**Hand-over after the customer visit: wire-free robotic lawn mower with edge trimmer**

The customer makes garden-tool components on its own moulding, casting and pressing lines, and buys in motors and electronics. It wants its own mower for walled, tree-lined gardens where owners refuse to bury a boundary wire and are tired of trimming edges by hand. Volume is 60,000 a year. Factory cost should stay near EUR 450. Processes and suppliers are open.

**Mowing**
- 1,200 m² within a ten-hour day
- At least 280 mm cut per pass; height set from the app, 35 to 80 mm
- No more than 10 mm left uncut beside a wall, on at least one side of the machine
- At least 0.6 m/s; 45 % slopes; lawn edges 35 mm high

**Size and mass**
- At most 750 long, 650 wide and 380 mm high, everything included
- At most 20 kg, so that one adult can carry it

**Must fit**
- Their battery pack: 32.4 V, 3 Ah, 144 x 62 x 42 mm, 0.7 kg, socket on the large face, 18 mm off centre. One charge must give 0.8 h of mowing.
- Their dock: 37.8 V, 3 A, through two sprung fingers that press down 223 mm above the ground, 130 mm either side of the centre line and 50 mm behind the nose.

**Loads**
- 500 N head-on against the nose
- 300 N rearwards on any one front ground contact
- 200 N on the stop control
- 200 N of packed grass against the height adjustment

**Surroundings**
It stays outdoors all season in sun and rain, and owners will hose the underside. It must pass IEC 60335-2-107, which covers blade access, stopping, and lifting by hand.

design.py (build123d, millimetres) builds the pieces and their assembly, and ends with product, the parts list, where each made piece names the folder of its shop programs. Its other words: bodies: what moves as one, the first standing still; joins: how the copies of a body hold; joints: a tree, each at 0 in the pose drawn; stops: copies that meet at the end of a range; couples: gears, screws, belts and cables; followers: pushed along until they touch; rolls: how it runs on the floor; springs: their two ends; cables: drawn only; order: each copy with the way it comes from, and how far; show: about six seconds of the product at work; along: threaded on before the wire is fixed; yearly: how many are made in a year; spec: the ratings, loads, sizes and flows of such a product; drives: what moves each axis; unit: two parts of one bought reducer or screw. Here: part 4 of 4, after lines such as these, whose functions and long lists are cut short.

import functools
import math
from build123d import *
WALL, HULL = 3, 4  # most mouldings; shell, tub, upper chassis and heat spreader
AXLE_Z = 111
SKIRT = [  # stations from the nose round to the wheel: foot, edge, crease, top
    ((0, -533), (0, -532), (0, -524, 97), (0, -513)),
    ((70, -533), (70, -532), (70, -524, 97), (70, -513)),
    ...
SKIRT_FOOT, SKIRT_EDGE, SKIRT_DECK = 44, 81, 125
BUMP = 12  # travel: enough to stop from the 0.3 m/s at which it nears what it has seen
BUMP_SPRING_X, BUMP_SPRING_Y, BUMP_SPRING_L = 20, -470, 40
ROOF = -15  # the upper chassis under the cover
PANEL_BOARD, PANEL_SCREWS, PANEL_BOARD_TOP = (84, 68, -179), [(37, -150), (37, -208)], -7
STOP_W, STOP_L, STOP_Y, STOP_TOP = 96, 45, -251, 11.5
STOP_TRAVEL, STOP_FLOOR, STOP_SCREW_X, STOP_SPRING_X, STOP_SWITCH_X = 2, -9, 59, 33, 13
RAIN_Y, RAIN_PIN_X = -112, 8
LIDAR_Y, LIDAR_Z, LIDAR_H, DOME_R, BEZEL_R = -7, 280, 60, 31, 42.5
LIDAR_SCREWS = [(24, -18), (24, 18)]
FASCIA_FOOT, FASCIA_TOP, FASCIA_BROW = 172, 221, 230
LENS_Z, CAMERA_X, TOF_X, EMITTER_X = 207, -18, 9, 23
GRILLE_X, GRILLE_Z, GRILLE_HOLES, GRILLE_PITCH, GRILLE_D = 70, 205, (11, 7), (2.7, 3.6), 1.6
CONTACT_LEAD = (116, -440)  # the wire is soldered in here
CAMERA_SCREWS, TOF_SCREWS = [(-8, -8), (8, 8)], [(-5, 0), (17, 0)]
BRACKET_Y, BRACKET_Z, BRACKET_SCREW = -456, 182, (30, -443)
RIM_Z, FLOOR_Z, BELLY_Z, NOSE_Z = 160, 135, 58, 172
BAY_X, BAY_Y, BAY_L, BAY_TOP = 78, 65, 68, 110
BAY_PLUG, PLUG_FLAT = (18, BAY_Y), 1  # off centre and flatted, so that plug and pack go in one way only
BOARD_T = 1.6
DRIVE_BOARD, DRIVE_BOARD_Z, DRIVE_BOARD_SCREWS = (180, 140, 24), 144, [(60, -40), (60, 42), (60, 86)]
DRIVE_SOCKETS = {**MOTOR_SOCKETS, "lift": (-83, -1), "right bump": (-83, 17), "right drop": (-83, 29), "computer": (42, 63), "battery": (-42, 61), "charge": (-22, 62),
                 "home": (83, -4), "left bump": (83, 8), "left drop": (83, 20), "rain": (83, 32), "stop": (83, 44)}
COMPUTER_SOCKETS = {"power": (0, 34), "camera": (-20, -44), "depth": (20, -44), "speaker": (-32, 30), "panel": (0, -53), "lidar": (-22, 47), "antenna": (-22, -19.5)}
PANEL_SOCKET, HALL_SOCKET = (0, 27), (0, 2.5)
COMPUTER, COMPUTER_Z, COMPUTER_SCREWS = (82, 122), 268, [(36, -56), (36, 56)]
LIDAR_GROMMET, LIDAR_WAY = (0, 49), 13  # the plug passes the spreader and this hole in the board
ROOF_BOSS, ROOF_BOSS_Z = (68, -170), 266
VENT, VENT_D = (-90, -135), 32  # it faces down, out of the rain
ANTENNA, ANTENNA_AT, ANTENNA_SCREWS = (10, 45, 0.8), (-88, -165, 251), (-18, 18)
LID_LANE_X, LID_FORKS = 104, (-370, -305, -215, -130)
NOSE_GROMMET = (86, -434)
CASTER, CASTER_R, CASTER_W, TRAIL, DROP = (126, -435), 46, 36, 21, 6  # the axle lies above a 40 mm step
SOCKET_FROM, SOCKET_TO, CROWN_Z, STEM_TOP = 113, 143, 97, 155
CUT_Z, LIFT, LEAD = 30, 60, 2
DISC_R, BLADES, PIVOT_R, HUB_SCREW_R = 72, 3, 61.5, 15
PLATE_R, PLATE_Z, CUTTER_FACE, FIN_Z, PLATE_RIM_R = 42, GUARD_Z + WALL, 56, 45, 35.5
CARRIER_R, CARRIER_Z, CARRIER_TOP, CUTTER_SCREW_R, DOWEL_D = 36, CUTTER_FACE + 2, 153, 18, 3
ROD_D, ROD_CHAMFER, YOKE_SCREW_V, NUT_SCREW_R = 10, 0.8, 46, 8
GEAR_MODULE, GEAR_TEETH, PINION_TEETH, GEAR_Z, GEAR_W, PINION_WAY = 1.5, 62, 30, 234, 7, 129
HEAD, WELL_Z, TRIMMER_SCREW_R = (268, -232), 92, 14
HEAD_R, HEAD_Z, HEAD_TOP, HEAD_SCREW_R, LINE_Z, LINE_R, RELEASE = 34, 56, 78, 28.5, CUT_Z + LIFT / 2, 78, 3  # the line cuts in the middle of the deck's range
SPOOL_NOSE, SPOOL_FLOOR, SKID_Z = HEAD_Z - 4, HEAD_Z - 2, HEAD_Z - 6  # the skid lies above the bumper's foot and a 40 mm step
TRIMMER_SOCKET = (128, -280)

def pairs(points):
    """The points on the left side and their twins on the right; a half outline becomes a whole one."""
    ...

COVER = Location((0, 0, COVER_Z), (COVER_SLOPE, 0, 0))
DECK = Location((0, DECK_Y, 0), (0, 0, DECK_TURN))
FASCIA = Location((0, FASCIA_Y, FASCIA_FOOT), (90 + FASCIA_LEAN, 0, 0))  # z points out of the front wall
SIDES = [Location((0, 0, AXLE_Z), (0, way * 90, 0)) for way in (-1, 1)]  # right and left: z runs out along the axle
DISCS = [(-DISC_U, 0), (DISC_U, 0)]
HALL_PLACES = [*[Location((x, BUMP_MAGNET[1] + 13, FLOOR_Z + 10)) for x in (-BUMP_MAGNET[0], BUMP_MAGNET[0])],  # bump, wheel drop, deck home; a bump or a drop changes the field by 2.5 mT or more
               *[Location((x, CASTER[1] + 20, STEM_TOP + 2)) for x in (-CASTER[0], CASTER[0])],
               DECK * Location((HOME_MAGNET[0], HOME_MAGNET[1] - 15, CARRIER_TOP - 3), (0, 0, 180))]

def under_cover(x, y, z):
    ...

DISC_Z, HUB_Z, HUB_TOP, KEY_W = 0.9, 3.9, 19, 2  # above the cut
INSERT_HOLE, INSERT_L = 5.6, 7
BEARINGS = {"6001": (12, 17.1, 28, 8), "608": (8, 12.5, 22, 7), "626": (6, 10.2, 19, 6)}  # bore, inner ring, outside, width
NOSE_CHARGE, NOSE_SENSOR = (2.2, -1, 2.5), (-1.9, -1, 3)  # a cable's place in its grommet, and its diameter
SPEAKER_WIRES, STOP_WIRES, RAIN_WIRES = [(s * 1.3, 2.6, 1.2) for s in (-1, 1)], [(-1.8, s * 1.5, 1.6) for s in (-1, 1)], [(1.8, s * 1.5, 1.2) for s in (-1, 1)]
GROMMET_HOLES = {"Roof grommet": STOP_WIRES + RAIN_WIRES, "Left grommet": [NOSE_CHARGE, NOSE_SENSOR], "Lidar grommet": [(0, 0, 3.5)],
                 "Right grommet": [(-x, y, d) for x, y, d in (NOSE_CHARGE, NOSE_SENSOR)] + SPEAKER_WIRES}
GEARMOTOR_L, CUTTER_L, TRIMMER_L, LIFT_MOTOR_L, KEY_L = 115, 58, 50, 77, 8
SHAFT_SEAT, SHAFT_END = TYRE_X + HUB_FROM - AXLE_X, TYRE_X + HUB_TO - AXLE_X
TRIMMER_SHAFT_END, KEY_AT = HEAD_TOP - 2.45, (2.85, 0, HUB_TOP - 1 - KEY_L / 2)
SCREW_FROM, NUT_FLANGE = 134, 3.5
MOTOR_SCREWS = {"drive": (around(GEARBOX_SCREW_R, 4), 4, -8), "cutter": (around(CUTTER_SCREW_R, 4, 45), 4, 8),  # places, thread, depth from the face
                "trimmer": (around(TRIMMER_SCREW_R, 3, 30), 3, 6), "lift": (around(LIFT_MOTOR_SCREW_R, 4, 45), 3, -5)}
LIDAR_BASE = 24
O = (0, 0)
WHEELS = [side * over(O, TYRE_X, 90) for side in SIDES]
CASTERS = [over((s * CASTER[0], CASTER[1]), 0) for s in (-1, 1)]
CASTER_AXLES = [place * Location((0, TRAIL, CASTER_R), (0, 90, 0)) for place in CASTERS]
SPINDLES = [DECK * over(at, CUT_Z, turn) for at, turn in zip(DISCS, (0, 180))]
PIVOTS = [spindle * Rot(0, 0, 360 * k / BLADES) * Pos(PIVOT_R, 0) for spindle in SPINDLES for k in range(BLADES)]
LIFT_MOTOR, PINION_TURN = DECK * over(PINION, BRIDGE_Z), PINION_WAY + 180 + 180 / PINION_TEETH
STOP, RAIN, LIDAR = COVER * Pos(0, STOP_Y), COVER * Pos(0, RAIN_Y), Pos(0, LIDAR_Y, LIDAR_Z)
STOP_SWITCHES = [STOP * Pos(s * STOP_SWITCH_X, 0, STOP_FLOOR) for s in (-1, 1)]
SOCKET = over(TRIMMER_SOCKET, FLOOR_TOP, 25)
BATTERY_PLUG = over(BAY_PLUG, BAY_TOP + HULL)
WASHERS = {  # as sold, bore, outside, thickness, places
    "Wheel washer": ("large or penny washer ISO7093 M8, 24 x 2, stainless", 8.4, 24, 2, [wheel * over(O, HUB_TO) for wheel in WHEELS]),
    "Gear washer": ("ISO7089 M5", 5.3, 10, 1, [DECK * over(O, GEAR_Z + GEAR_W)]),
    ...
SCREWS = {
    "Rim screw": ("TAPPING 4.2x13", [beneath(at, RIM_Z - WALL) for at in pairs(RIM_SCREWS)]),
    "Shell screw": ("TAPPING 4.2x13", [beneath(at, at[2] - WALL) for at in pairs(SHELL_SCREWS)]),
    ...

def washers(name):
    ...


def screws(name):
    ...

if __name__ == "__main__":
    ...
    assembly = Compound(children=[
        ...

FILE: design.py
        *[place * washer for place, washer in washers("Guard washer")],  # Guard washer
        *[place * washer for place, washer in washers("Cover washer")],  # Cover washer
        *[place * washer for place, washer in washers("Lidar washer")],  # Lidar washer
        *[place * washer for place, washer in washers("Bumper washer")],  # Bumper washer
        *[place * screw for place, screw in screws("Rim screw")],  # Rim screw
        *[place * screw for place, screw in screws("Shell screw")],  # Shell screw
        *[place * screw for place, screw in screws("Axle screw")],  # Axle screw
        *[place * screw for place, screw in screws("Fascia screw")],  # Fascia screw
        *[place * screw for place, screw in screws("Hatch screw")],  # Hatch screw
        *[place * screw for place, screw in screws("Bumper screw")],  # Bumper screw
        *[place * screw for place, screw in screws("Arm screw")],  # Arm screw
        *[place * screw for place, screw in screws("Bridge screw")],  # Bridge screw
        *[place * screw for place, screw in screws("Cover screw")],  # Cover screw
        *[place * screw for place, screw in screws("Plate screw")],  # Plate screw
        *[place * screw for place, screw in screws("Spreader screw")],  # Spreader screw
        *[place * screw for place, screw in screws("Ring screw")],  # Ring screw
        *[place * screw for place, screw in screws("Trimmer screw")],  # Trimmer screw
        *[place * screw for place, screw in screws("Yoke screw")],  # Yoke screw
        *[place * screw for place, screw in screws("Pod screw")],  # Pod screw
        *[place * screw for place, screw in screws("Face screw")],  # Face screw
        *[place * screw for place, screw in screws("Fin screw")],  # Fin screw
        *[place * screw for place, screw in screws("Bracket screw")],  # Bracket screw
        *[place * screw for place, screw in screws("Board screw")],  # Board screw
        *[place * screw for place, screw in screws("Spool screw")],  # Spool screw
        *[place * screw for place, screw in screws("Stop screw")],  # Stop screw
        *[place * screw for place, screw in screws("Arch screw")],  # Arch screw
        *[place * screw for place, screw in screws("Keeper screw")],  # Keeper screw
        *[place * screw for place, screw in screws("Panel screw")],  # Panel screw
        *[place * screw for place, screw in screws("Hall screw")],  # Hall screw
        *[place * screw for place, screw in screws("Antenna screw")],  # Antenna screw
        *[place * screw for place, screw in screws("Magnet screw")],  # Magnet screw
        *[place * screw for place, screw in screws("Gearbox screw")],  # Gearbox screw
        *[place * screw for place, screw in screws("Cutter screw")],  # Cutter screw
        *[place * screw for place, screw in screws("Guard screw")],  # Guard screw
        *[place * screw for place, screw in screws("Disc screw")],  # Disc screw
        *[place * screw for place, screw in screws("Hub screw")],  # Hub screw
        *[place * screw for place, screw in screws("Caster bolt")],  # Caster bolt
        *[place * screw for place, screw in screws("Knife screw")],  # Knife screw
        *[place * screw for place, screw in screws("Trimmer motor screw")],  # Trimmer motor screw
        *[place * screw for place, screw in screws("Lidar screw")],  # Lidar screw
        *[place * screw for place, screw in screws("Computer screw")],  # Computer screw
        *[place * screw for place, screw in screws("Lift motor screw")],  # Lift motor screw
        *[place * screw for place, screw in screws("Nut screw")],  # Nut screw
        *[place * screw for place, screw in screws("Sensor screw")],  # Sensor screw
    ])


# ---------------------------------------------------------------- The product
def copies(name, *numbers):
    """Copies by number; all of them for a screw or a washer."""
    return [f"{name}-{k}" for k in numbers or range(1, len({**SCREWS, **WASHERS}[name][-1]) + 1)]


def each(k, *names):
    return [f"{name}-{k}" for name in names]


def share(name, k, count):
    """The k-th set of so many copies."""
    return copies(name, *range((k - 1) * count + 1, k * count + 1))


def spot(place, *at):
    return [round(v, 3) for v in (place * Pos(*at or (0, 0, 0))).position]


def facing(place, way=1):
    return [round(way * v, 6) for v in place.z_axis.direction]


def put(names, way, travel):
    return {"put": [names] if isinstance(names, str) else names, "from": list(way), "travel": travel}


def drive_in(name, k=1, count=None, more=2):
    """The step that drives a set of screws along their own axis."""
    standard, places = SCREWS[name]
    count = count or len(places)
    return put(share(name, k, count), facing(places[(k - 1) * count]), float(standard.split("x")[1]) + more)


def group(name, first, *steps):
    return {"group": name, "steps": [{"put": [first] if isinstance(first, str) else first}, *steps]}


def made(material, finish, *names, **more):
    return {name: {"folder": name.lower().replace(" ", "_"), "material": material, "finish": finish, **more} for name in names}


def unit(sold_as, material, finish, grams, **more):
    return {"bought": sold_as, "material": material, "finish": finish, "grams": grams, **more}


def thread(d, z0, z1, at=O, male=False, pitch=None):
    return {"male": male, "d": d, "pitch": pitch or {2.5: 0.45, 3: 0.5, 4: 0.7, 5: 0.8, 8: 1.25}[d], "from": [*at, z0], "to": [*at, z1]}


def flange_threads(name):
    places, d, depth = MOTOR_SCREWS[name]
    return [thread(d, 0, depth, at) for at in places]


WHITE, DARK, BLACK = "#e8e8ec plastic", "#3a3a3c plastic", "#242426 plastic"
GEARMOTOR = "brushless planetary gear motor 52 mm, 32 V 40 W, 60 to 1, 60.5 rpm, 5.2 N m, Hall sensors"
CUTTER_MOTOR = "brushless motor 52 mm, 32 V 100 W, 3000 rpm, 0.32 N m, sealed bearings, Hall sensors"
TRIMMER_MOTOR = "brushless motor 42 mm, 32 V 75 W, 7000 rpm, 0.1 N m, sealed bearings, Hall sensors"
LIFT_GEARMOTOR = "planetary gear motor 28 mm, 24 V, 220 rpm, 0.2 N m, encoder"
LEAD_SCREW = "lead screw Tr8 x 2 with machined end and flanged nut"
LIDAR_UNIT = "360 x 59 degree LiDAR scanner with its motor, 12 V 6.5 W, IP67"
STOP_SWITCH = "sealed subminiature microswitch 13 x 6 x 7, normally closed, 2 A 48 V, IP67"
SOCKET_UNIT = "sealed panel socket M12, Y-coded, 4 poles of 6 A and 4 for signals, 50 V, with O-ring and nut"
BATTERY_PLUG_UNIT = "sealed blind-mate panel plug, M12 body with a keying flat, 2 poles of 20 A and 2 for signals, 60 V, with O-ring and nut"
VENT_UNIT = "screw-in pressure vent M32 x 1.5 with membrane, 16 l/min at 12 mbar, IP67, with O-ring and nut"
BUSH = unit("flanged plain bush 10 x 12 x 10, flange 18, plastic, bore D11 as fitted", "filled pa6 with solid lubricant", "dark grey plastic", 0.71)
PIECES = {
    **made("ASA", WHITE, "Shell", "Top cover", "Hatch panel", "Wheel face"),
    **made("ASA", DARK, "Bumper", "Arch trim", "Pod", "Fascia", "Left fin", "Right fin", "Hub cap", "Stop base"),
    **made("ASA", "#c6c6ca plastic", "Lidar bezel", "Rain holder"),
    **made("ASA", "#b3222a plastic", "Stop button"),
    **made("PC", DARK, "Panel lens"),
    **made("PP-GF30", BLACK, "Tub", "Upper chassis", "Battery hatch", "Carrier", "Guard", "Bridge", "Caster wheel", "Bellows ring", "Trimmer base", "Line guard"),
    **made("PP-GF30", DARK, "Wheel core", "Trimmer housing"),
    **made("PA6-GF30", BLACK, "Caster fork", "Blade disc", "Trimmer head", "Spool", "Spool cover"),
    **made("PA6", DARK, "Brush"),
    **made("acetal (POM)", "white plastic", "Lift gear", "Lift pinion"),
    **made("TPE", "black rubber", "Tyre"),
    **made("TPU", "#3a3a3c rubber", "Key mat"),
    **made("rubber EPDM", "black rubber", "Bellows", "Socket cap"),
    **made("foam", "black foam", "Hatch gasket", "Spreader gasket", "Panel gasket", "Battery pad", "Window tape"),
    **made("aluminium A380", "aluminium", "Axle housing", "Disc hub", "Heat spreader", "Motor plate"),
    **made("sintered steel", "zinc steel", "Wheel hub"),
    **made("aluminium 5052-H32", "aluminium", "Sensor bracket"),
    **made("galvanised steel DX51D", "zinc steel", "Yoke"),
    **made("brass C260", "nickel", "Charging contact"),
    **made("stainless steel 420", "stainless steel", "Blade"),
    **made("stainless steel 420", "stainless steel", "Line knife", folder="blade"),
    **made("stainless steel 304", "stainless steel", "Rain pin", "Caster stem", "Guide rod", "Bumper spring", "Stop spring", "Spool spring"),
    **made("stainless steel 304", "stainless steel", "Blade screw", threads=[thread(4, DISC_Z + 1, DISC_Z + 6, male=True)]),
    **made("FR4", "green", "Drive board", "Computer board", "Panel board", "Hall board"),
    **{name: {"bought": standard + " A2" + " with locking patch" * (standard.startswith("ISO") and name not in ("Caster bolt", "Knife screw"))} for name, (standard, _) in SCREWS.items()},  # those two have lock nuts
    **{name: {"bought": sold_as} if sold_as.startswith("ISO") else unit(sold_as, "stainless steel", "stainless steel", round(0.0062 * (outside ** 2 - bore ** 2) * t, 2))
       for name, (sold_as, bore, outside, t, _) in WASHERS.items()},
    **{f"{name} bearing {part}": unit("sealed ball bearing {}-2RS, {} x {} x {}".format(number, BEARINGS[number][0], *BEARINGS[number][2:]), "bearing steel", "steel", round(grams * portion, 1))
       for name, number, grams in (("Axle", "6001", 22), ("Caster", "608", 12), ("Lift", "626", 8.5)) for part, portion in (("outer", 0.7), ("inner", 0.3))},
    **{name: {"bought": "MAGNET 8x3"} for name in ("Bumper magnet", "Stem magnet")},
    "Home magnet": unit("neodymium ring magnet 8 x 2.4 x 2", "neodymium", "nickel", 0.7),
    "Wheel nut": {"bought": "ISO7040 M8"}, "Caster nut": {"bought": "ISO7040 M8"}, "Gear nut": {"bought": "ISO7040 M5"}, "Knife nut": {"bought": "ISO10511 M4"},
    "Stem clip": {"bought": "DIN6799 8"}, "Axle O-ring": {"bought": "ORING 58x1.5"},
    "Pinion clip": {"bought": "DIN6799 4"}, "Cutter O-ring": {"bought": "ORING 44x1.5"},
    "Blade insert": unit("flanged heat-set brass insert M4, 8 long, knurl 6.3 for a 5.6 hole, flange 8", "brass", "brass", 1.1, threads=[thread(4, 0, INSERT_L + 1)]),
    "Caster bush": BUSH, "Carrier bush": BUSH,
    "Key": unit("round-ended shaft key 2 x 2 x 8", "steel C45", "steel", 0.24),
    "Middle spacer": unit("round spacer M8 x 20, bore 8.2, outside 12, aluminium", "aluminium", "aluminium", 3.3),
    "Side spacer": unit("round spacer M8 x 3, bore 8.2, outside 12, aluminium", "aluminium", "aluminium", 0.5),
    "Shaft seal": unit("rotary shaft seal 12 x 22 x 7, type AS, nbr", "rubber NBR", "black rubber", 4.1),
    "Seal cord": unit("round sealing cord 4 mm, closed-cell EPDM foam, joined to a ring", "foam", "black foam", 10),
    **{name: unit(f"slit push-in sealing grommet for a 12 mm hole, 4 mm panel, for cables of {', '.join(str(d) for *_, d in holes)} mm", "rubber EPDM", "black rubber", 1.3, flexible=True) for name, holes in GROMMET_HOLES.items()},
    "Vent plug": unit(VENT_UNIT, "PC", "black plastic", 13, threads=[thread(VENT_D, 0, 10, male=True, pitch=1.5)]),  # the deck pumps 4.6 l/min, which makes 3.5 mbar, or 8 N on it
    "Vent nut": unit(VENT_UNIT, "PC", "black plastic", 2, threads=[thread(VENT_D, 0, 5, pitch=1.5)]),
    "Antenna": unit("printed antenna 45 x 10 x 0.8, 2.4 GHz, with U.FL lead", "FR4 and copper", "green", 0.7),
    "Drive motor": unit(GEARMOTOR, "steel and aluminium", "steel", 860, threads=flange_threads("drive")),
    "Drive shaft": unit(GEARMOTOR, "hardened steel", "steel", 58, threads=[thread(8, SHAFT_END - 0.5, SHAFT_END + 13, male=True)]),
    "Cutter motor": unit(CUTTER_MOTOR, "steel and aluminium", "steel", 520, threads=flange_threads("cutter")),
    "Cutter shaft": unit(CUTTER_MOTOR, "stainless steel", "steel", 20, threads=[thread(4, 1.7, 10.5)]),
    "Trimmer motor": unit(TRIMMER_MOTOR, "steel and aluminium", "steel", 340, threads=flange_threads("trimmer")),
    "Trimmer shaft": unit(TRIMMER_MOTOR, "stainless steel", "steel", 11, threads=[thread(4, TRIMMER_SHAFT_END, TRIMMER_SHAFT_END + 9)]),
    "Lift motor": unit(LIFT_GEARMOTOR, "steel and zinc", "steel", 165, threads=flange_threads("lift")),
    "Lift motor shaft": unit(LIFT_GEARMOTOR, "steel C45", "steel", 5),
    "Lead screw": unit(LEAD_SCREW, "stainless steel", "steel", 34, threads=[thread(5, GEAR_Z + GEAR_W - 0.5, GEAR_Z + 15, male=True)]),
    "Lead nut": unit(LEAD_SCREW, "brass", "brass", 12, threads=[thread(3, 0, -NUT_FLANGE, (0, s * NUT_SCREW_R)) for s in (-1, 1)]),
    "Trimmer line": unit("nylon trimmer line 1.6 mm, 3 m", "nylon", "grey plastic", 7),
    "Battery": unit("lithium-ion battery pack 32.4 V 3 Ah, 9 cells, sealed, with socket, protection board, fuse and thermistor", "plastic case", "dark grey plastic", 700),
    "Lidar base": unit(LIDAR_UNIT, "aluminium", "dark grey paint", 215, threads=[thread(3, 0, 7, at) for at in pairs(LIDAR_SCREWS)]),
    "Lidar dome": unit(LIDAR_UNIT, "coated glass", "chrome", 25),
    "Lidar rotor": unit(LIDAR_UNIT, "aluminium", "aluminium", 25),
    "Camera": unit("fisheye camera module 150 x 80 degrees, sealed, 5 V 1 W", "aluminium and glass", "aluminium", 22, threads=[thread(2.5, 0, 6, at) for at in CAMERA_SCREWS]),
    "Depth sensor": unit("time-of-flight sensor module 90 x 70 degrees, sealed, 5 V 2 W", "aluminium and glass", "aluminium", 16, threads=[thread(2.5, 0, 6, at) for at in TOF_SCREWS]),
    "Window": unit("toughened cover glass 87 x 46 x 1", "glass", "clear", 10),
    "Speaker": unit("small loudspeaker 28 x 5, 8 ohm, 0.5 W, waterproof", "zinc steel", "black", 5.5),
    "Display": unit("segment display module 61 x 27 with I2C driver, 3.3 V 0.2 W", "plastic and glass", "#141416 plastic", 16),
    "Display glass": unit("toughened cover glass 61 x 27 x 1, smoked", "glass", "clear", 4.1),
    "Compute module": unit("system-on-module 36 x 50 with NPU, memory, Wi-Fi and Bluetooth, 5 V 6 W", "FR4 with a steel shield", "steel", 16),
    "Thermal pad": unit("thermal pad 32 x 44 x 2, 5 W/mK", "silicone", "grey rubber", 8),
    "Stop switch": unit(STOP_SWITCH, "pbt", "black plastic", 0.8), "Stop plunger": unit(STOP_SWITCH, "pbt", "red plastic", 0.05),
    "Battery plug": unit(BATTERY_PLUG_UNIT, "brass, nickel plated", "nickel", 16, threads=[thread(12, 0, -9, male=True, pitch=1)]),
    "Plug nut": unit(BATTERY_PLUG_UNIT, "brass, nickel plated", "nickel", 2.2, threads=[thread(12, 0, 3, pitch=1)]),
    "Trimmer socket": unit(SOCKET_UNIT, "brass, nickel plated", "nickel", 17, threads=[thread(12, 0, -15, male=True, pitch=1)]),
    "Socket nut": unit(SOCKET_UNIT, "brass, nickel plated", "nickel", 2.2, threads=[thread(12, 0, 3, pitch=1)]),
    "Trimmer plug": unit("sealed cable plug M12, Y-coded, angled, 4 poles of 6 A and 4 for signals, 50 V", "TPU and brass", "black plastic", 14, threads=[thread(12, -7, -15, pitch=1)])}

HANDS = [(1, "right"), (2, "left")]
UP, DOWN, AHEAD, BEHIND, LEFT, RIGHT = (0, 0, 1), (0, 0, -1), (0, -1, 0), (0, 1, 0), (1, 0, 0), (-1, 0, 0)
ON_COVER, UNDER_COVER = facing(COVER), facing(COVER, -1)
LID_GROMMETS = each(1, "Roof grommet", "Left grommet", "Right grommet")
BODIES = {
    "chassis": ["Tub-1"],
    "bumper": ["Bumper-1", *copies("Bumper magnet", 1, 2)],
    "stop button": ["Stop button-1"],
    "lidar": ["Lidar rotor-1"],
    "deck": [*each(1, "Carrier", "Motor plate", "Guard", "Yoke", "Lead nut", "Home magnet", "Magnet screw", "Bellows"), *copies("Carrier bush", 1, 2, 3, 4), *copies("Cutter motor", 1, 2), *copies("Cutter O-ring", 1, 2),
             *[copy for name in ("Cutter screw", "Plate washer", "Plate screw", "Guard washer", "Guard screw", "Yoke screw", "Nut screw") for copy in copies(name)]],
    "lead screw": each(1, "Lead screw", "Lift bearing inner", "Lift gear", "Gear washer", "Gear nut"),
    "lift pinion": each(1, "Lift motor shaft", "Lift pinion", "Pinion clip"),
    "trimmer": [*each(1, "Trimmer shaft", "Trimmer head", "Spool cover", "Spool spring"), *each(3, "Hub washer", "Hub screw"), *copies("Spool screw")],
    "spool": each(1, "Spool", "Trimmer line")}

JOINS = [["Hatch panel-1", "Top cover-1", "snap"], ["Panel lens-1", "Top cover-1", "glue"], ["Rain holder-1", "Top cover-1", "glue"], ["Lidar bezel-1", "Pod-1", "glue"],
         ["Window tape-1", "Fascia-1", "glue"], ["Window-1", "Window tape-1", "glue"], ["Speaker-1", "Fascia-1", "glue"], ["Display-1", "Panel board-1", "solder"], ["Compute module-1", "Computer board-1", "solder"],
         ["Key mat-1", "Panel lens-1", "glue"], ["Display glass-1", "Panel lens-1", "glue"], ["Lift bearing outer-1", "Bridge-1", "press"], ["Lift bearing inner-1", "Lead screw-1", "press"], ["Lift pinion-1", "Lift motor shaft-1", "press"],
         ["Trimmer line-1", "Spool-1", "linked"], ["Guide rod-2", "Tub-1", "press"],
         *[[name, host, "glue"] for name, host in (("Panel gasket-1", "Top cover-1"), ("Battery pad-1", "Battery-1"), ("Battery pad-2", "Battery-1"), ("Thermal pad-1", "Compute module-1"))],  # self-adhesive
         *[[name, "Upper chassis-1", "snap"] for name in LID_GROMMETS], ["Lidar grommet-1", "Heat spreader-1", "snap"], ["Pinion clip-1", "Lift motor shaft-1", "snap"]]
JOINTS = [
    {"name": "deck lift", "type": "slide", "on": "chassis", "moves": "deck", "at": spot(DECK, 0, 0, CARRIER_TOP), "axis": UP, "range": [0, LIFT]},
    {"name": "lead screw", "type": "hinge", "on": "chassis", "moves": "lead screw", "at": spot(DECK, 0, 0, GEAR_Z), "axis": UP},
    {"name": "lift pinion", "type": "hinge", "on": "chassis", "moves": "lift pinion", "at": spot(LIFT_MOTOR), "axis": UP},
    {"name": "trimmer", "type": "hinge", "on": "chassis", "moves": "trimmer", "at": [*HEAD, WELL_Z], "axis": UP},
    {"name": "line release", "type": "slide", "on": "trimmer", "moves": "spool", "at": [*HEAD, HEAD_Z], "axis": UP, "range": [0, RELEASE]},
    {"name": "lidar", "type": "hinge", "on": "chassis", "moves": "lidar", "at": spot(LIDAR, 0, 0, LIDAR_BASE), "axis": UP},
    {"name": "bumper", "type": "slide", "on": "chassis", "moves": "bumper", "at": [0, BUMP_SPRING_Y, SKIRT_DECK], "axis": BEHIND, "range": [0, BUMP]},
    {"name": "stop button", "type": "slide", "on": "chassis", "moves": "stop button", "at": spot(STOP), "axis": UNDER_COVER, "range": [0, STOP_TRAVEL]}]
STOPS = [{"joint": joint, "at": at, "between": between} for joint, at, between in (
    ("deck lift", 0, ["Carrier bush-1", "Tub-1"]), ("deck lift", LIFT, ["Carrier bush-2", "Bridge-1"]), ("bumper", 0, ["Bumper-1", "Tub-1"]), ("bumper", BUMP, ["Bumper-1", "Tub-1"]),
    ("stop button", 0, ["Stop button-1", "Top cover-1"]), ("stop button", STOP_TRAVEL, ["Stop button-1", "Stop base-1"]),
    ("line release", 0, ["Spool-1", "Spool cover-1"]), ("line release", RELEASE, ["Spool-1", "Trimmer head-1"]))]
DRIVES = [
    {"joint": "deck lift", "by": ["Lift motor-1", "Lift motor shaft-1"], "rated": 300, "peak": 300, "speed": 3.5},  # the driver's current limit sets both
    {"joint": "trimmer", "by": ["Trimmer motor-1", "Trimmer shaft-1"], "rated": 0.1, "peak": 0.15, "speed": 7000 * 6},
    {"joint": "lidar", "by": ["Lidar base-1", "Lidar rotor-1"], "rated": 0.003, "peak": 0.006, "speed": 3600}]
COILS = [{"copy": "Spool spring-1", "from": ["spool", [*HEAD, SPOOL_FLOOR]], "to": ["trimmer", [*HEAD, HEAD_TOP - 2.5]]},
         {"copy": "Bellows-1", "from": ["deck", spot(DECK, 0, 0, CUTTER_FACE)], "to": ["chassis", spot(DECK, 0, 0, FLOOR_Z)]}]
SUBASSEMBLIES, FOLLOWERS = [], []
for k, hand in HANDS:
    s, out, inward = 2 * k - 3, facing(SIDES[k - 1]), facing(SIDES[k - 1], -1)
    wheel, caster, roller, disc, plunger = (f"{hand} {name}" for name in ("wheel", "caster", "caster wheel", "disc", "plunger"))
    BODIES |= {
        wheel: [*each(k, "Drive shaft", "Wheel hub", "Wheel core", "Tyre", "Wheel face", "Hub cap", "Wheel washer", "Wheel nut"), *share("Axle bearing inner", k, 2), *share("Face screw", k, 3)],
        caster: [*each(k, "Caster stem", "Caster fork", "Stem clip", "Stem magnet", "Caster bolt", "Caster nut", "Middle spacer"), *share("Side spacer", k, 2), *share("Caster bearing inner", k, 2)],
        roller: [f"Caster wheel-{k}", *share("Caster bearing outer", k, 2)],
        disc: [*each(k, "Cutter shaft", "Key", "Disc hub", "Blade disc", "Hub washer", "Hub screw"), *share("Disc screw", k, 3), *share("Blade insert", k, BLADES), *share("Blade screw", k, BLADES)],
        plunger: [f"Stop plunger-{k}"]}
    JOINS += [[*each(k, a, b), how] for a, b, how in (("Tyre", "Wheel core", "overmould"), ("Wheel core", "Wheel hub", "overmould"), ("Hub cap", "Wheel face", "snap"), ("Shaft seal", "Axle housing", "press"),
                                                      ("Caster fork", "Caster stem", "overmould"), ("Stem clip", "Caster stem", "snap"), ("Stem magnet", "Caster stem", "glue"))]
    JOINS += [[f"{name}-{k}", f"{host}-1", how] for name, host, how in (("Socket cap", "Tub", "press"), ("Bumper magnet", "Bumper", "glue"), ("Rain pin", "Rain holder", "press"), ("Stop switch", "Stop base", "press"))]
    JOINS += [[name, host, "press"] for kind, count, host in (
        ("Caster bearing outer", 2, f"Caster wheel-{k}"),
        ("Caster bush", 2, "Tub-1"), ("Carrier bush", 2, "Carrier-1"), ("Blade insert", BLADES, f"Blade disc-{k}")) for name in share(kind, k, count)]  # the knurled inserts are melted in, not pressed cold
    JOINS += [[name, f"Drive shaft-{k}", "glue"] for name in share("Axle bearing inner", k, 2)]  # retaining compound, so that no press force goes through the gearbox
    JOINTS += [
        {"name": wheel, "type": "hinge", "on": "chassis", "moves": wheel, "at": spot(WHEELS[k - 1]), "axis": LEFT},
        {"name": caster, "type": "turn-slide", "on": "chassis", "moves": caster, "at": spot(CASTERS[k - 1], 0, 0, SOCKET_FROM), "axis": DOWN, "range": [0, DROP], "lifted": True, "holds_by": "load"},  # the mower's weight holds it up
        {"name": roller, "type": "hinge", "on": caster, "moves": roller, "at": spot(CASTER_AXLES[k - 1]), "axis": LEFT},
        {"name": disc, "type": "hinge", "on": "deck", "moves": disc, "at": spot(SPINDLES[k - 1]), "axis": UP},
        {"name": plunger, "type": "slide", "on": "chassis", "moves": plunger, "at": spot(STOP_SWITCHES[k - 1]), "axis": UNDER_COVER, "range": [0, STOP_TRAVEL]}]
    STOPS += [{"joint": f"{caster}.slide", "at": at, "between": [f"{name}-{k}", f"Caster bush-{2 * k - 1 + bool(at)}"]} for at, name in ((0, "Caster fork"), (DROP, "Stem clip"))]
    FOLLOWERS += [{"joint": plunger, "between": [f"Stop plunger-{k}", "Stop button-1"], "toward": -1}]
    DRIVES += [{"joint": wheel, "by": each(k, "Drive motor", "Drive shaft"), "rated": 5.2, "peak": 12, "speed": 60.5 * 6},
               {"joint": disc, "by": each(k, "Cutter motor", "Cutter shaft"), "rated": 0.32, "peak": 0.5, "speed": 3000 * 6}]
    COILS += [{"copy": f"Bumper spring-{k}", "from": ["bumper", [s * BUMP_SPRING_X, BUMP_SPRING_Y, SKIRT_DECK - WALL / 2]], "to": ["chassis", [s * BUMP_SPRING_X, BUMP_SPRING_Y + BUMP_SPRING_L, SKIRT_DECK - WALL / 2]]},
              {"copy": f"Stop spring-{k}", "from": ["chassis", spot(STOP, s * STOP_SPRING_X, 0, STOP_FLOOR)], "to": ["stop button", spot(STOP, s * STOP_SPRING_X, 0, STOP_TOP - 2)]}]
    axle_bearings, caster_bearings = ([each(n, f"{name} bearing outer", f"{name} bearing inner") for n in (2 * k - 1, 2 * k)] for name in ("Axle", "Caster"))
    SUBASSEMBLIES += [
        group(f"{hand} axle housing", f"Axle housing-{k}", put(f"Shaft seal-{k}", inward, 30), put(f"Axle O-ring-{k}", inward, 6)),
        group(f"{hand} drive", each(k, "Drive motor", "Drive shaft"), *[put(rings, out, 65) for rings in axle_bearings[::-1]],  # the bearings slide on by hand, wet with retaining compound, which sets once the housing has placed them
              put(f"@{hand} axle housing", out, 70), put(share("Gearbox washer", k, 4), out, 4), drive_in("Gearbox screw", k, 4)),  # the housing slips over the outer rings, H7
        group(wheel, f"Wheel core-{k}", put(f"Wheel hub-{k}", inward, 40), put(f"Tyre-{k}", out, 60), put(f"Wheel face-{k}", out, 20), drive_in("Face screw", k, 3)),  # hub and tyre are joined in the moulds, not slid on
        group(roller, f"Caster wheel-{k}", put(caster_bearings[0], RIGHT, 12), put(f"Middle spacer-{k}", LEFT, 32), put(caster_bearings[1], LEFT, 12),
              put(f"Side spacer-{2 * k - 1}", RIGHT, 5), put(f"Side spacer-{2 * k}", LEFT, 5)),
        group(caster, f"Caster fork-{k}", put(f"Caster stem-{k}", DOWN, 130), put(f"@{roller}", DOWN, 60), drive_in("Caster bolt", k, 1), put(f"Caster nut-{k}", LEFT, 16)),  # the stem lies in the fork's mould
        group(disc, f"Blade disc-{k}", put(share("Blade insert", k, BLADES), UP, 10), put(f"Disc hub-{k}", UP, 12), drive_in("Disc screw", k, 3), put(share("Blade", k, BLADES), DOWN, 5),
              put(share("Blade screw", k, BLADES), DOWN, 10))]
for n, pivot in enumerate(PIVOTS, 1):
    BODIES[f"blade {n}"] = [f"Blade-{n}"]
    JOINTS += [{"name": f"blade {n}", "type": "hinge", "on": f"{HANDS[(n - 1) // BLADES][1]} disc", "moves": f"blade {n}", "at": spot(pivot), "axis": UP}]

SUBASSEMBLIES += [
    group("yoke", ["Lead screw-1", "Lead nut-1"], put("Yoke-1", UP, 100), drive_in("Nut screw")),
    group("carrier", "Carrier-1", put(copies("Carrier bush", 1, 3), DOWN, 12), put([*copies("Carrier bush", 2, 4), "Home magnet-1"], UP, 14), drive_in("Magnet screw"), put("@yoke", UP, 32), drive_in("Yoke screw")),
    group("cutters", "Motor plate-1", put(copies("Cutter O-ring", 1, 2), UP, 6), *[put(each(k, "Cutter motor", "Cutter shaft"), UP, 35) for k in (1, 2)], drive_in("Cutter screw")),
    group("bridge", "Bridge-1", put(each(1, "Lift bearing outer", "Lift bearing inner"), UP, 14), put(copies("Keeper washer"), UP, 8), drive_in("Keeper screw"),
          put(each(1, "Lift motor", "Lift motor shaft"), DOWN, 24), drive_in("Lift motor screw"), put("Lift pinion-1", UP, 18), put("Pinion clip-1", RIGHT, 10)),
    group("computer", "Computer board-1", put("Compute module-1", UP, 6), put("Thermal pad-1", UP, 4)),
    group("spreader", "Heat spreader-1", put("Lidar grommet-1", UP, 30), put(each(1, "Lidar base", "Lidar dome", "Lidar rotor"), UP, 25), put(copies("Lidar washer"), DOWN, 10), drive_in("Lidar screw"), put("@computer", DOWN, 12), drive_in("Computer screw")),
    group("shell", "Shell-1", *[step for k, way in ((1, RIGHT), (2, LEFT)) for step in (put(f"Arch trim-{k}", way, 35), *[
        {"put": [copy], "path": [[-inward * way[0], 0, 0], [0, 0, -160]]} for name, inward in (("Arch washer", 27), ("Arch screw", 32)) for copy in share(name, k, 3)])]),
    group("sensors", "Sensor bracket-1", put(["Camera-1", "Depth sensor-1"], AHEAD, 6), drive_in("Sensor screw")),
    group("fascia", "Fascia-1", put("Window tape-1", AHEAD, 8), put("Window-1", AHEAD, 8), put("Speaker-1", BEHIND, 10), {"put": ["@sensors"], "path": [[0, 16, 0], [0, 0, 55]]}, drive_in("Bracket screw"),
          put(copies("Charging contact", 1, 2), UP, 12), put(["Right fin-1", "Left fin-1"], UP, 12), drive_in("Fin screw")),
    group("stop base", "Stop base-1", *[put(each(k, "Stop switch", "Stop plunger"), ON_COVER, 8) for k in (1, 2)], put(copies("Stop spring", 1, 2), ON_COVER, 8)),
    group("panel", "Panel board-1", put("Display-1", ON_COVER, 5)),
    group("rain sensor", "Rain holder-1", put(copies("Rain pin", 1, 2), ON_COVER, 12)),
    group("keys", "Panel lens-1", put("Key mat-1", UNDER_COVER, 5), put("Display glass-1", ON_COVER, 4)),
    group("cover", "Top cover-1", put("Hatch panel-1", ON_COVER, 14), put("@keys", ON_COVER, 14), put("@rain sensor", ON_COVER, 12), put("Stop button-1", UNDER_COVER, 30), put("@stop base", UNDER_COVER, 28), drive_in("Stop screw"),
          put("@panel", UNDER_COVER, 22), drive_in("Panel screw"), put("Pod-1", ON_COVER, 25), drive_in("Pod screw"), put("Lidar bezel-1", UP, 8), put("Panel gasket-1", UNDER_COVER, 6)),
    group("top", "Upper chassis-1", put(LID_GROMMETS, UP, 20), put("Antenna-1", DOWN, 5), drive_in("Antenna screw"), put("Spreader gasket-1", UP, 22), put("@spreader", UP, 32), drive_in("Spreader screw"), put("@shell", UP, 230), drive_in("Shell screw"),
          put("@fascia", UP, 80), drive_in("Fascia screw"), put("@cover", UP, 70), put(copies("Cover washer"), UNDER_COVER, 4), drive_in("Cover screw")),
    group("bumper", "Bumper-1", put(copies("Bumper magnet", 1, 2), UP, 6), put(copies("Bumper spring", 1, 2), BEHIND, 56)),
    group("battery", "Battery-1", put(copies("Battery pad", 1, 2), UP, 5)),
    group("hatch", "Battery hatch-1", put("Hatch gasket-1", UP, 16)),
    group("spool", "Spool-1", {"put": ["Trimmer line-1"], "in_place": "wound"}),
    group("trimmer", "Trimmer base-1", put(each(1, "Trimmer motor", "Trimmer shaft"), UP, 110), put("Brush-1", UP, 50), put("Trimmer housing-1", UP, 60), drive_in("Trimmer screw", more=20),
          put("Line guard-1", DOWN, 20), drive_in("Trimmer motor screw"), put("Line knife-1", AHEAD, 5), drive_in("Knife screw"),
          put("Knife nut-1", BEHIND, 10), put("Trimmer head-1", DOWN, 35), put("Hub washer-3", DOWN, 24), drive_in("Hub screw", 3, 1), put("Spool spring-1", DOWN, 26), put("@spool", DOWN, 26), put("Spool cover-1", DOWN, 12), drive_in("Spool screw"))]
ORDER = [
    *SUBASSEMBLIES, {"put": ["Tub-1"]}, put(copies("Caster bush", 1, 3), DOWN, 12), put([*copies("Caster bush", 2, 4), *copies("Guide rod", 1, 2)], UP, 60),
    put(["Trimmer socket-1", "Battery plug-1"], UP, 22), put(["Socket nut-1", "Plug nut-1", "Vent plug-1"], DOWN, 16), put("Vent nut-1", UP, 10),
    put("@right drive", RIGHT, 130), drive_in("Axle screw", 1, 4), put("@left drive", LEFT, 130), drive_in("Axle screw", 2, 4),
    put([*copies("Hall board", 1, 2, 3, 4, 5), "Drive board-1"], UP, 25), drive_in("Hall screw", more=12), drive_in("Board screw", more=12),
    put("@carrier", UP, 210), put("@bridge", UP, 105), drive_in("Bridge screw"), put("Lift gear-1", UP, 24), put("Gear washer-1", UP, 10), put("Gear nut-1", UP, 10),
    put("Bellows-1", DOWN, 110), put("Bellows ring-1", DOWN, 110), drive_in("Ring screw"), put("@cutters", DOWN, 70), put(copies("Plate washer"), DOWN, 10), drive_in("Plate screw"),
    put("@right caster", DOWN, 60), put("@left caster", DOWN, 60), put(copies("Stem clip", 1, 2), RIGHT, 14), put(copies("Stem magnet", 1, 2), UP, 6), put(copies("Socket cap", 1, 2), UP, 25),
    put("Seal cord-1", UP, 20), put("@top", UP, 150), drive_in("Rim screw", more=140),  # the top stands beside the tub while its leads are plugged in
    put("Guard-1", DOWN, 35), put(copies("Guard washer"), DOWN, 5), drive_in("Guard screw"),
    put("@battery", DOWN, 55), put("@hatch", DOWN, 30), drive_in("Hatch screw"),
    put("@bumper", DOWN, 160), put(copies("Bumper washer"), DOWN, 5), drive_in("Bumper screw"),
    *[step for k, hand in HANDS for step in (
        put(f"Key-{k}", [round(v, 6) for v in SPINDLES[k - 1].x_axis.direction], 4), put(f"@{hand} disc", DOWN, 25), put(f"Hub washer-{k}", DOWN, 5), drive_in("Hub screw", k, 1),
        *[put(name, facing(SIDES[k - 1]), travel) for name, travel in ((f"@{hand} wheel", 70), (f"Wheel washer-{k}", 25), (f"Wheel nut-{k}", 25), (f"Hub cap-{k}", 20))])],
    put("@trimmer", LEFT, 80), drive_in("Arm screw"), put("Trimmer plug-1", DOWN, 12)]  # the plug is pushed in, then its ring is screwed on


def cable(d, *corners, on_deck=0, finish="black rubber"):
    """A cable along straight runs, rounded at each corner to four diameters or as far as the runs allow."""
    points = [Vector(c) for c in corners]
    legs = [b - a for a, b in zip(points, points[1:])]
    wanted = [0, *[4 * d * math.tan(math.radians(a.get_angle(b)) / 2) for a, b in zip(legs, legs[1:])], 0]
    room = [min(1, 0.98 * leg.length / max(a + b, 0.01)) for leg, a, b in zip(legs, wanted, wanted[1:])]
    way = [(points[0], legs[0])]
    for k in range(1, len(legs)):
        back = wanted[k] * min(room[k - 1], room[k])
        way += [(points[k] - legs[k - 1].normalized() * back, legs[k - 1]), (points[k] + legs[k].normalized() * back, legs[k])]
    way += [(points[-1], legs[-1])]
    way = [point for point, following in zip(way, way[1:] + way[:1]) if (following[0] - point[0]).length > 2 or point is way[0]]
    return {"d": d, "finish": finish, "through": [["deck" if k < on_deck else "chassis", [round(v, 2) for v in at], [round(v, 3) for v in leg.normalized()]] for k, (at, leg) in enumerate(way)]}


def to_drive(name, height=180, aside=0, left=0):
    """Down into a socket of the drive board, or onto one of its contacts."""
    x, y = DRIVE_SOCKETS[name]
    return [(x + left, y + DRIVE_BOARD[2] + aside, z) for z in (height, DRIVE_BOARD_Z + BOARD_T + 6)]


def to_computer(name, aside=0):
    """Up into a socket of the computer board."""
    x, y = COMPUTER_SOCKETS[name]
    return [(x + aside, y, COMPUTER_Z - z) for z in (24, BOARD_T + 4)]


def along_wall(s, lane, start=-385, end=-85):
    """One of the lanes between the tub's wall and its harness ribs."""
    return [(s * (132.5 + 4 * lane), y, 151.5) for y in (start, end)]


def through_nose(s, dx, dy):
    x, y = s * NOSE_GROMMET[0] + dx, NOSE_GROMMET[1] + dy
    return (x, y, 192), (x, y, 151), (x, y + 36, 151)


def from_hall(k, rise=17):
    return spot(HALL_PLACES[k], *HALL_SOCKET, BOARD_T + 4), spot(HALL_PLACES[k], *HALL_SOCKET, rise)


def through_roof(dx, dy):
    return *[(ROOF_BOSS[0] + dx, ROOF_BOSS[1] + dy, z) for z in (ROOF_BOSS_Z + 8, 238 + dy)], (95 + 2 * dx, -90, 225 + dy)


def along_lid(s, depth):
    """Up from the nose, and back through the forks under the upper chassis' roof."""
    return [under_cover(s * LID_LANE_X, y, ROOF - HULL - depth) for y in (LID_FORKS[0] - 25, LID_FORKS[-1] + 20)]


def service_loop(name, x, z, aside=0, left=0):
    """A lead from the top swings across the hull on its way to the drive board, so that the top can be lifted by 250 and stood beside the tub."""
    return (x, -70, z), (x, DRIVE_BOARD[2] + DRIVE_SOCKETS[name][1] + aside, z), *to_drive(name, z, aside, left)


# Rails, all on the drive board:
#   VBAT 32.4 V (37.8 V full), 20 A fuse: from the battery's keyed plug by two 1.3 mm2 wires a pole, each on a 9 A contact of its own, beside a pair for thermistor and data.
#     The two contacts charge it from the station's 3 A supply through a fuse, the controller's charge switch, a diode and a shunt.
#   VSYS 32.4 V, 1.5 A: VBAT through the power latch, which the panel's power key or the dock sets and the controller releases. With it off, every other rail is off. It also feeds the gate drivers.
#   VM 32.4 V, 15 A, to which the controller limits the sum of the motors: VBAT through the stop switch, two 50 A transistors with a soft start, which need both the stop loop and the controller's RUN.
#     The stop button's two switches in series cut VM and, through gates of their own, brake all five motors. The button springs back; the controller stays stopped until a key is pressed.
#   12 V, 3 A: step-down from VSYS, for computer and LiDAR.   5 V, 1 A: step-down from VSYS, for Hall sensors and encoder.   3.3 V, 0.3 A: regulator, for the controller and the stop loop.
#   On the computer board, 5 V, 2 A and 3.3 V from the 12 V, for the module, camera, depth sensor, amplifier and panel.
# Loads, with the motors at 80 % efficiency:
#   Wheel motors (1.6 A, 3.7 A peak), disc motors (3.9 A, 6.1 A peak), trimmer motor (2.9 A, 4.3 A peak): one bridge each on VM, of six 60 V, 12 A transistors and a DRV8320, with its own shunt, which an INA180 reads at its pads, and brake line;
#     it loses 0.7 W at the most, and brakes by shorting the windings. The controller counts all three Hall signals of each wheel, pulled up to 3.3 V, and so knows its direction.
#     An 8-core cable each, three phases of 0.5 mm2 and five Hall wires, to a Micro-Fit socket. The discs' cables swing with the deck. The trimmer's cable parts at the sealed M12 plug.
#   Lift motor and its encoder: DRV8871 on VM, held to 24 V by its duty and to 0.29 A (300 N) by its current limit; 6-core cable.
#   Bump, wheel-drop and deck-home Hall boards: controller's analogue inputs; 3-core cables.   Rain pins: an analogue input; two wires on push-on sleeves.   Stop switches: the stop loop; two wires and a link.
#   LiDAR (12 V, 0.55 A), camera, depth sensor, antenna, panel with display and keys: sockets under the computer board, one cable each; the speaker two wires. A 7-core cable carries 12 V, the serial link and the power key's wire.
MOTOR_TOPS = [spot(DECK, *at, CUTTER_FACE + CUTTER_L) for at in DISCS]
MINI_FIT_PITCH, MINI_FIT_ROWS, VH_PITCH = 4.2, 5.5, 3.96
BATTERY_LEADS = [(2.2, "red", -4.8, -1, 1), (2.2, "red", -2.5, -1, 0), (2.2, "black", -0.2, 1, 1), (2.2, "black", 2.1, 1, 0), (3, "grey", 5, 0, -1)]  # diameter, colour, place on the plug, row and column in the socket
CABLES = [
    *[cable(d, spot(BATTERY_PLUG, x, 0, 8), (BAY_PLUG[0] + x, BAY_Y, 133), (BAY_PLUG[0] + x, 103, 133), (BAY_PLUG[0] + x, 103, 186 + x),
            *to_drive("battery", 186 + x, row * MINI_FIT_ROWS / 2, column * MINI_FIT_PITCH), finish=f"{colour} rubber") for d, colour, x, row, column in BATTERY_LEADS],
    *[cable(5, (s * 46, -23.5, AXLE_Z), (s * 46, -60, AXLE_Z), (s * 46, -66, 150), (s * 46, -78, 186), *to_drive(f"{hand} wheel", 186)) for s, hand in ((-1, "right"), (1, "left"))],
    cable(5, MOTOR_TOPS[0], (*MOTOR_TOPS[0][:2], 168), (-120, -262, 168), (-120, -110, 198), *to_drive("right disc", 198), on_deck=5),
    cable(5, MOTOR_TOPS[1], (*MOTOR_TOPS[1][:2], 168), (66, -128, 168), *to_drive("left disc", 198), on_deck=5),
    cable(5, spot(SOCKET, 0, 0, 10), (*TRIMMER_SOCKET, 176), (124, -110, 176), *to_drive("trimmer", 180)),
    cable(5, spot(SOCKET, 24, 0, -24.3), spot(SOCKET, 44, 0, -24.3), (180, -224, 146), (228, -224, 148), (240, -228, 172), (*HEAD, 172), (*HEAD, WELL_Z + WALL + TRIMMER_L)),
    cable(3.5, spot(LIFT_MOTOR, 0, 12.5, 6 - LIFT_MOTOR_L), spot(LIFT_MOTOR, 0, 40, 6 - LIFT_MOTOR_L), (-104, -120, 166), (-104, -20, 172), *to_drive("lift", 174)),
    *[cable(3, *from_hall(k), (s * 60, -395, 160), *along_wall(s, 0), (s * 126, -30, 172), *to_drive(f"{hand} bump", 172)) for k, s, hand in ((0, -1, "right"), (1, 1, "left"))],
    *[cable(3, *from_hall(k, 15), (s * 136.5, -394, 172), *along_wall(s, 1, -372), (s * 130, -30, 172), *to_drive(f"{hand} drop", 172)) for k, s, hand in ((2, -1, "right"), (3, 1, "left"))],
    cable(3, *from_hall(4), (116, -215, 167), (116, -30, 170), *to_drive("home", 170)),
    *[cable(2.5, (s * CONTACT_LEAD[0], CONTACT_LEAD[1], FASCIA_TOP + 1), (s * CONTACT_LEAD[0], CONTACT_LEAD[1], 198), *through_nose(s, s * NOSE_CHARGE[0], NOSE_CHARGE[1]), *along_lid(s, 6), (s * LID_LANE_X, -70, 208 + 2 * s),
            *service_loop("charge", -s * 88, 208 + 2 * s, left=s * VH_PITCH / 2), finish=colour) for s, colour in ((-1, "black rubber"), (1, "red rubber"))],
    *[cable(3, (x, BRACKET_Y, LENS_Z), (x, -432, LENS_Z), *through_nose(s, s * NOSE_SENSOR[0], NOSE_SENSOR[1]), *along_lid(s, 3), *to_computer(name)) for s, x, name in ((-1, CAMERA_X, "camera"), (1, TOF_X + 6, "depth"))],
    *[cable(1.2, *[spot(FASCIA, 2 * s - GRILLE_X, GRILLE_Z + 1 - FASCIA_FOOT, z) for z in (-8, -22)], *through_nose(-1, *at[:2]), *along_lid(-1, 9 + 0.7 * s), *to_computer("speaker", s))
      for s, at in zip((-1, 1), SPEAKER_WIRES)],
    cable(1.2, *[spot(Pos(*ANTENNA_AT), x, y, -ANTENNA[2] - z) for x, y, z in ((0, 0, 0.6), (18, 0, 0.6), (32, 40, 8))], *to_computer("antenna")),
    cable(4, *to_computer("power")[::-1], (0, -70, 232), *service_loop("computer", -76, 232)),
    cable(3.5, spot(LIDAR, 0, 32.5, 13), (*LIDAR_GROMMET, LIDAR_Z + 13), (*LIDAR_GROMMET, COMPUTER_Z - 24), *to_computer("lidar")),
    cable(3, *[spot(COVER, PANEL_SOCKET[0], PANEL_BOARD[2] + PANEL_SOCKET[1], PANEL_BOARD_TOP - z) for z in (6, 28)], *to_computer("panel")),
    cable(1.6, *[spot(STOP, s * (STOP_SWITCH_X - 6.5), 0, STOP_FLOOR + 5) for s in (-1, 1)]),
    *[cable(1.6, *[spot(STOP, *bend) for bend in ((s * STOP_SWITCH_X, 3, STOP_FLOOR + 5), (s * STOP_SWITCH_X, 14 - s, STOP_FLOOR + 4.5), (42, 14 - s, STOP_FLOOR + 2), (66 - s, 14 - s, STOP_FLOOR + 2))],
            *through_roof(*at[:2]), *service_loop("stop", 2 * s - 62, 222, s)) for s, at in zip((-1, 1), STOP_WIRES)],
    *[cable(1.2, spot(RAIN, s * RAIN_PIN_X, 0, -7), spot(RAIN, s * RAIN_PIN_X + 3, -7 - s, -10), spot(RAIN, 62, -16 - s, -10), *through_roof(*at[:2]), *service_loop("rain", 2 * s - 52, 217, s))
      for s, at in zip((-1, 1), RAIN_WIRES)]]

product = {
    "name": "Wire-free robotic lawn mower with edge trimmer",
    "yearly": 60000,
    "pieces": PIECES,
    "bodies": BODIES,
    "joins": JOINS,
    "joints": JOINTS,
    "stops": STOPS,
    "couples": [{"follows": "lead screw", "drive": "deck lift", "ratio": -360 / LEAD, "between": ["Lead screw-1", "Lead nut-1"], "unit": True},
                {"follows": "lift pinion", "drive": "lead screw", "ratio": -GEAR_TEETH / PINION_TEETH, "between": ["Lift pinion-1", "Lift gear-1"]}],
    "followers": FOLLOWERS,
    "springs": COILS,
    "drives": DRIVES,
    "rolls": {"along": AHEAD, "wheels": [[f"{hand} {joint}", f"{name}-{k}"] for k, hand in HANDS for joint, name in (("wheel", "Tyre"), ("caster wheel", "Caster wheel"))]},
    "cables": CABLES,
    "order": ORDER,
    "show": [{"move": {"deck lift": 40, "lidar": 720}, "seconds": 1.5},
             {"move": {"roll": 600, "right disc": 2160, "left disc": -2160, "trimmer": 2880, "lidar": 2160}, "seconds": 3, "steady": True},
             {"move": {"bumper": BUMP}, "seconds": 0.3},
             {"move": {"roll": 450, "bumper": 0, "deck lift": LIFT, "lidar": 2880}, "seconds": 1.2},
             {"move": {"stop button": STOP_TRAVEL}, "seconds": 0.3}],
    "spec": {"size": [680, 583, 340], "grams": 17800, "volts": 32.4, "watts": 115, "run_hours": 0.8,
             "loads": [{"on": "Stop button-1", "newtons": 200, "way": UNDER_COVER, "at": spot(STOP, 0, 0, STOP_TOP)}, {"joint": "deck lift", "newtons": 200},
                       {"on": "Bumper-1", "newtons": 500, "way": BEHIND, "at": [0, SKIRT[0][1][1], SKIRT_EDGE]}, {"on": "Caster wheel-1", "newtons": 300, "way": BEHIND, "at": spot(CASTER_AXLES[0])}]}}
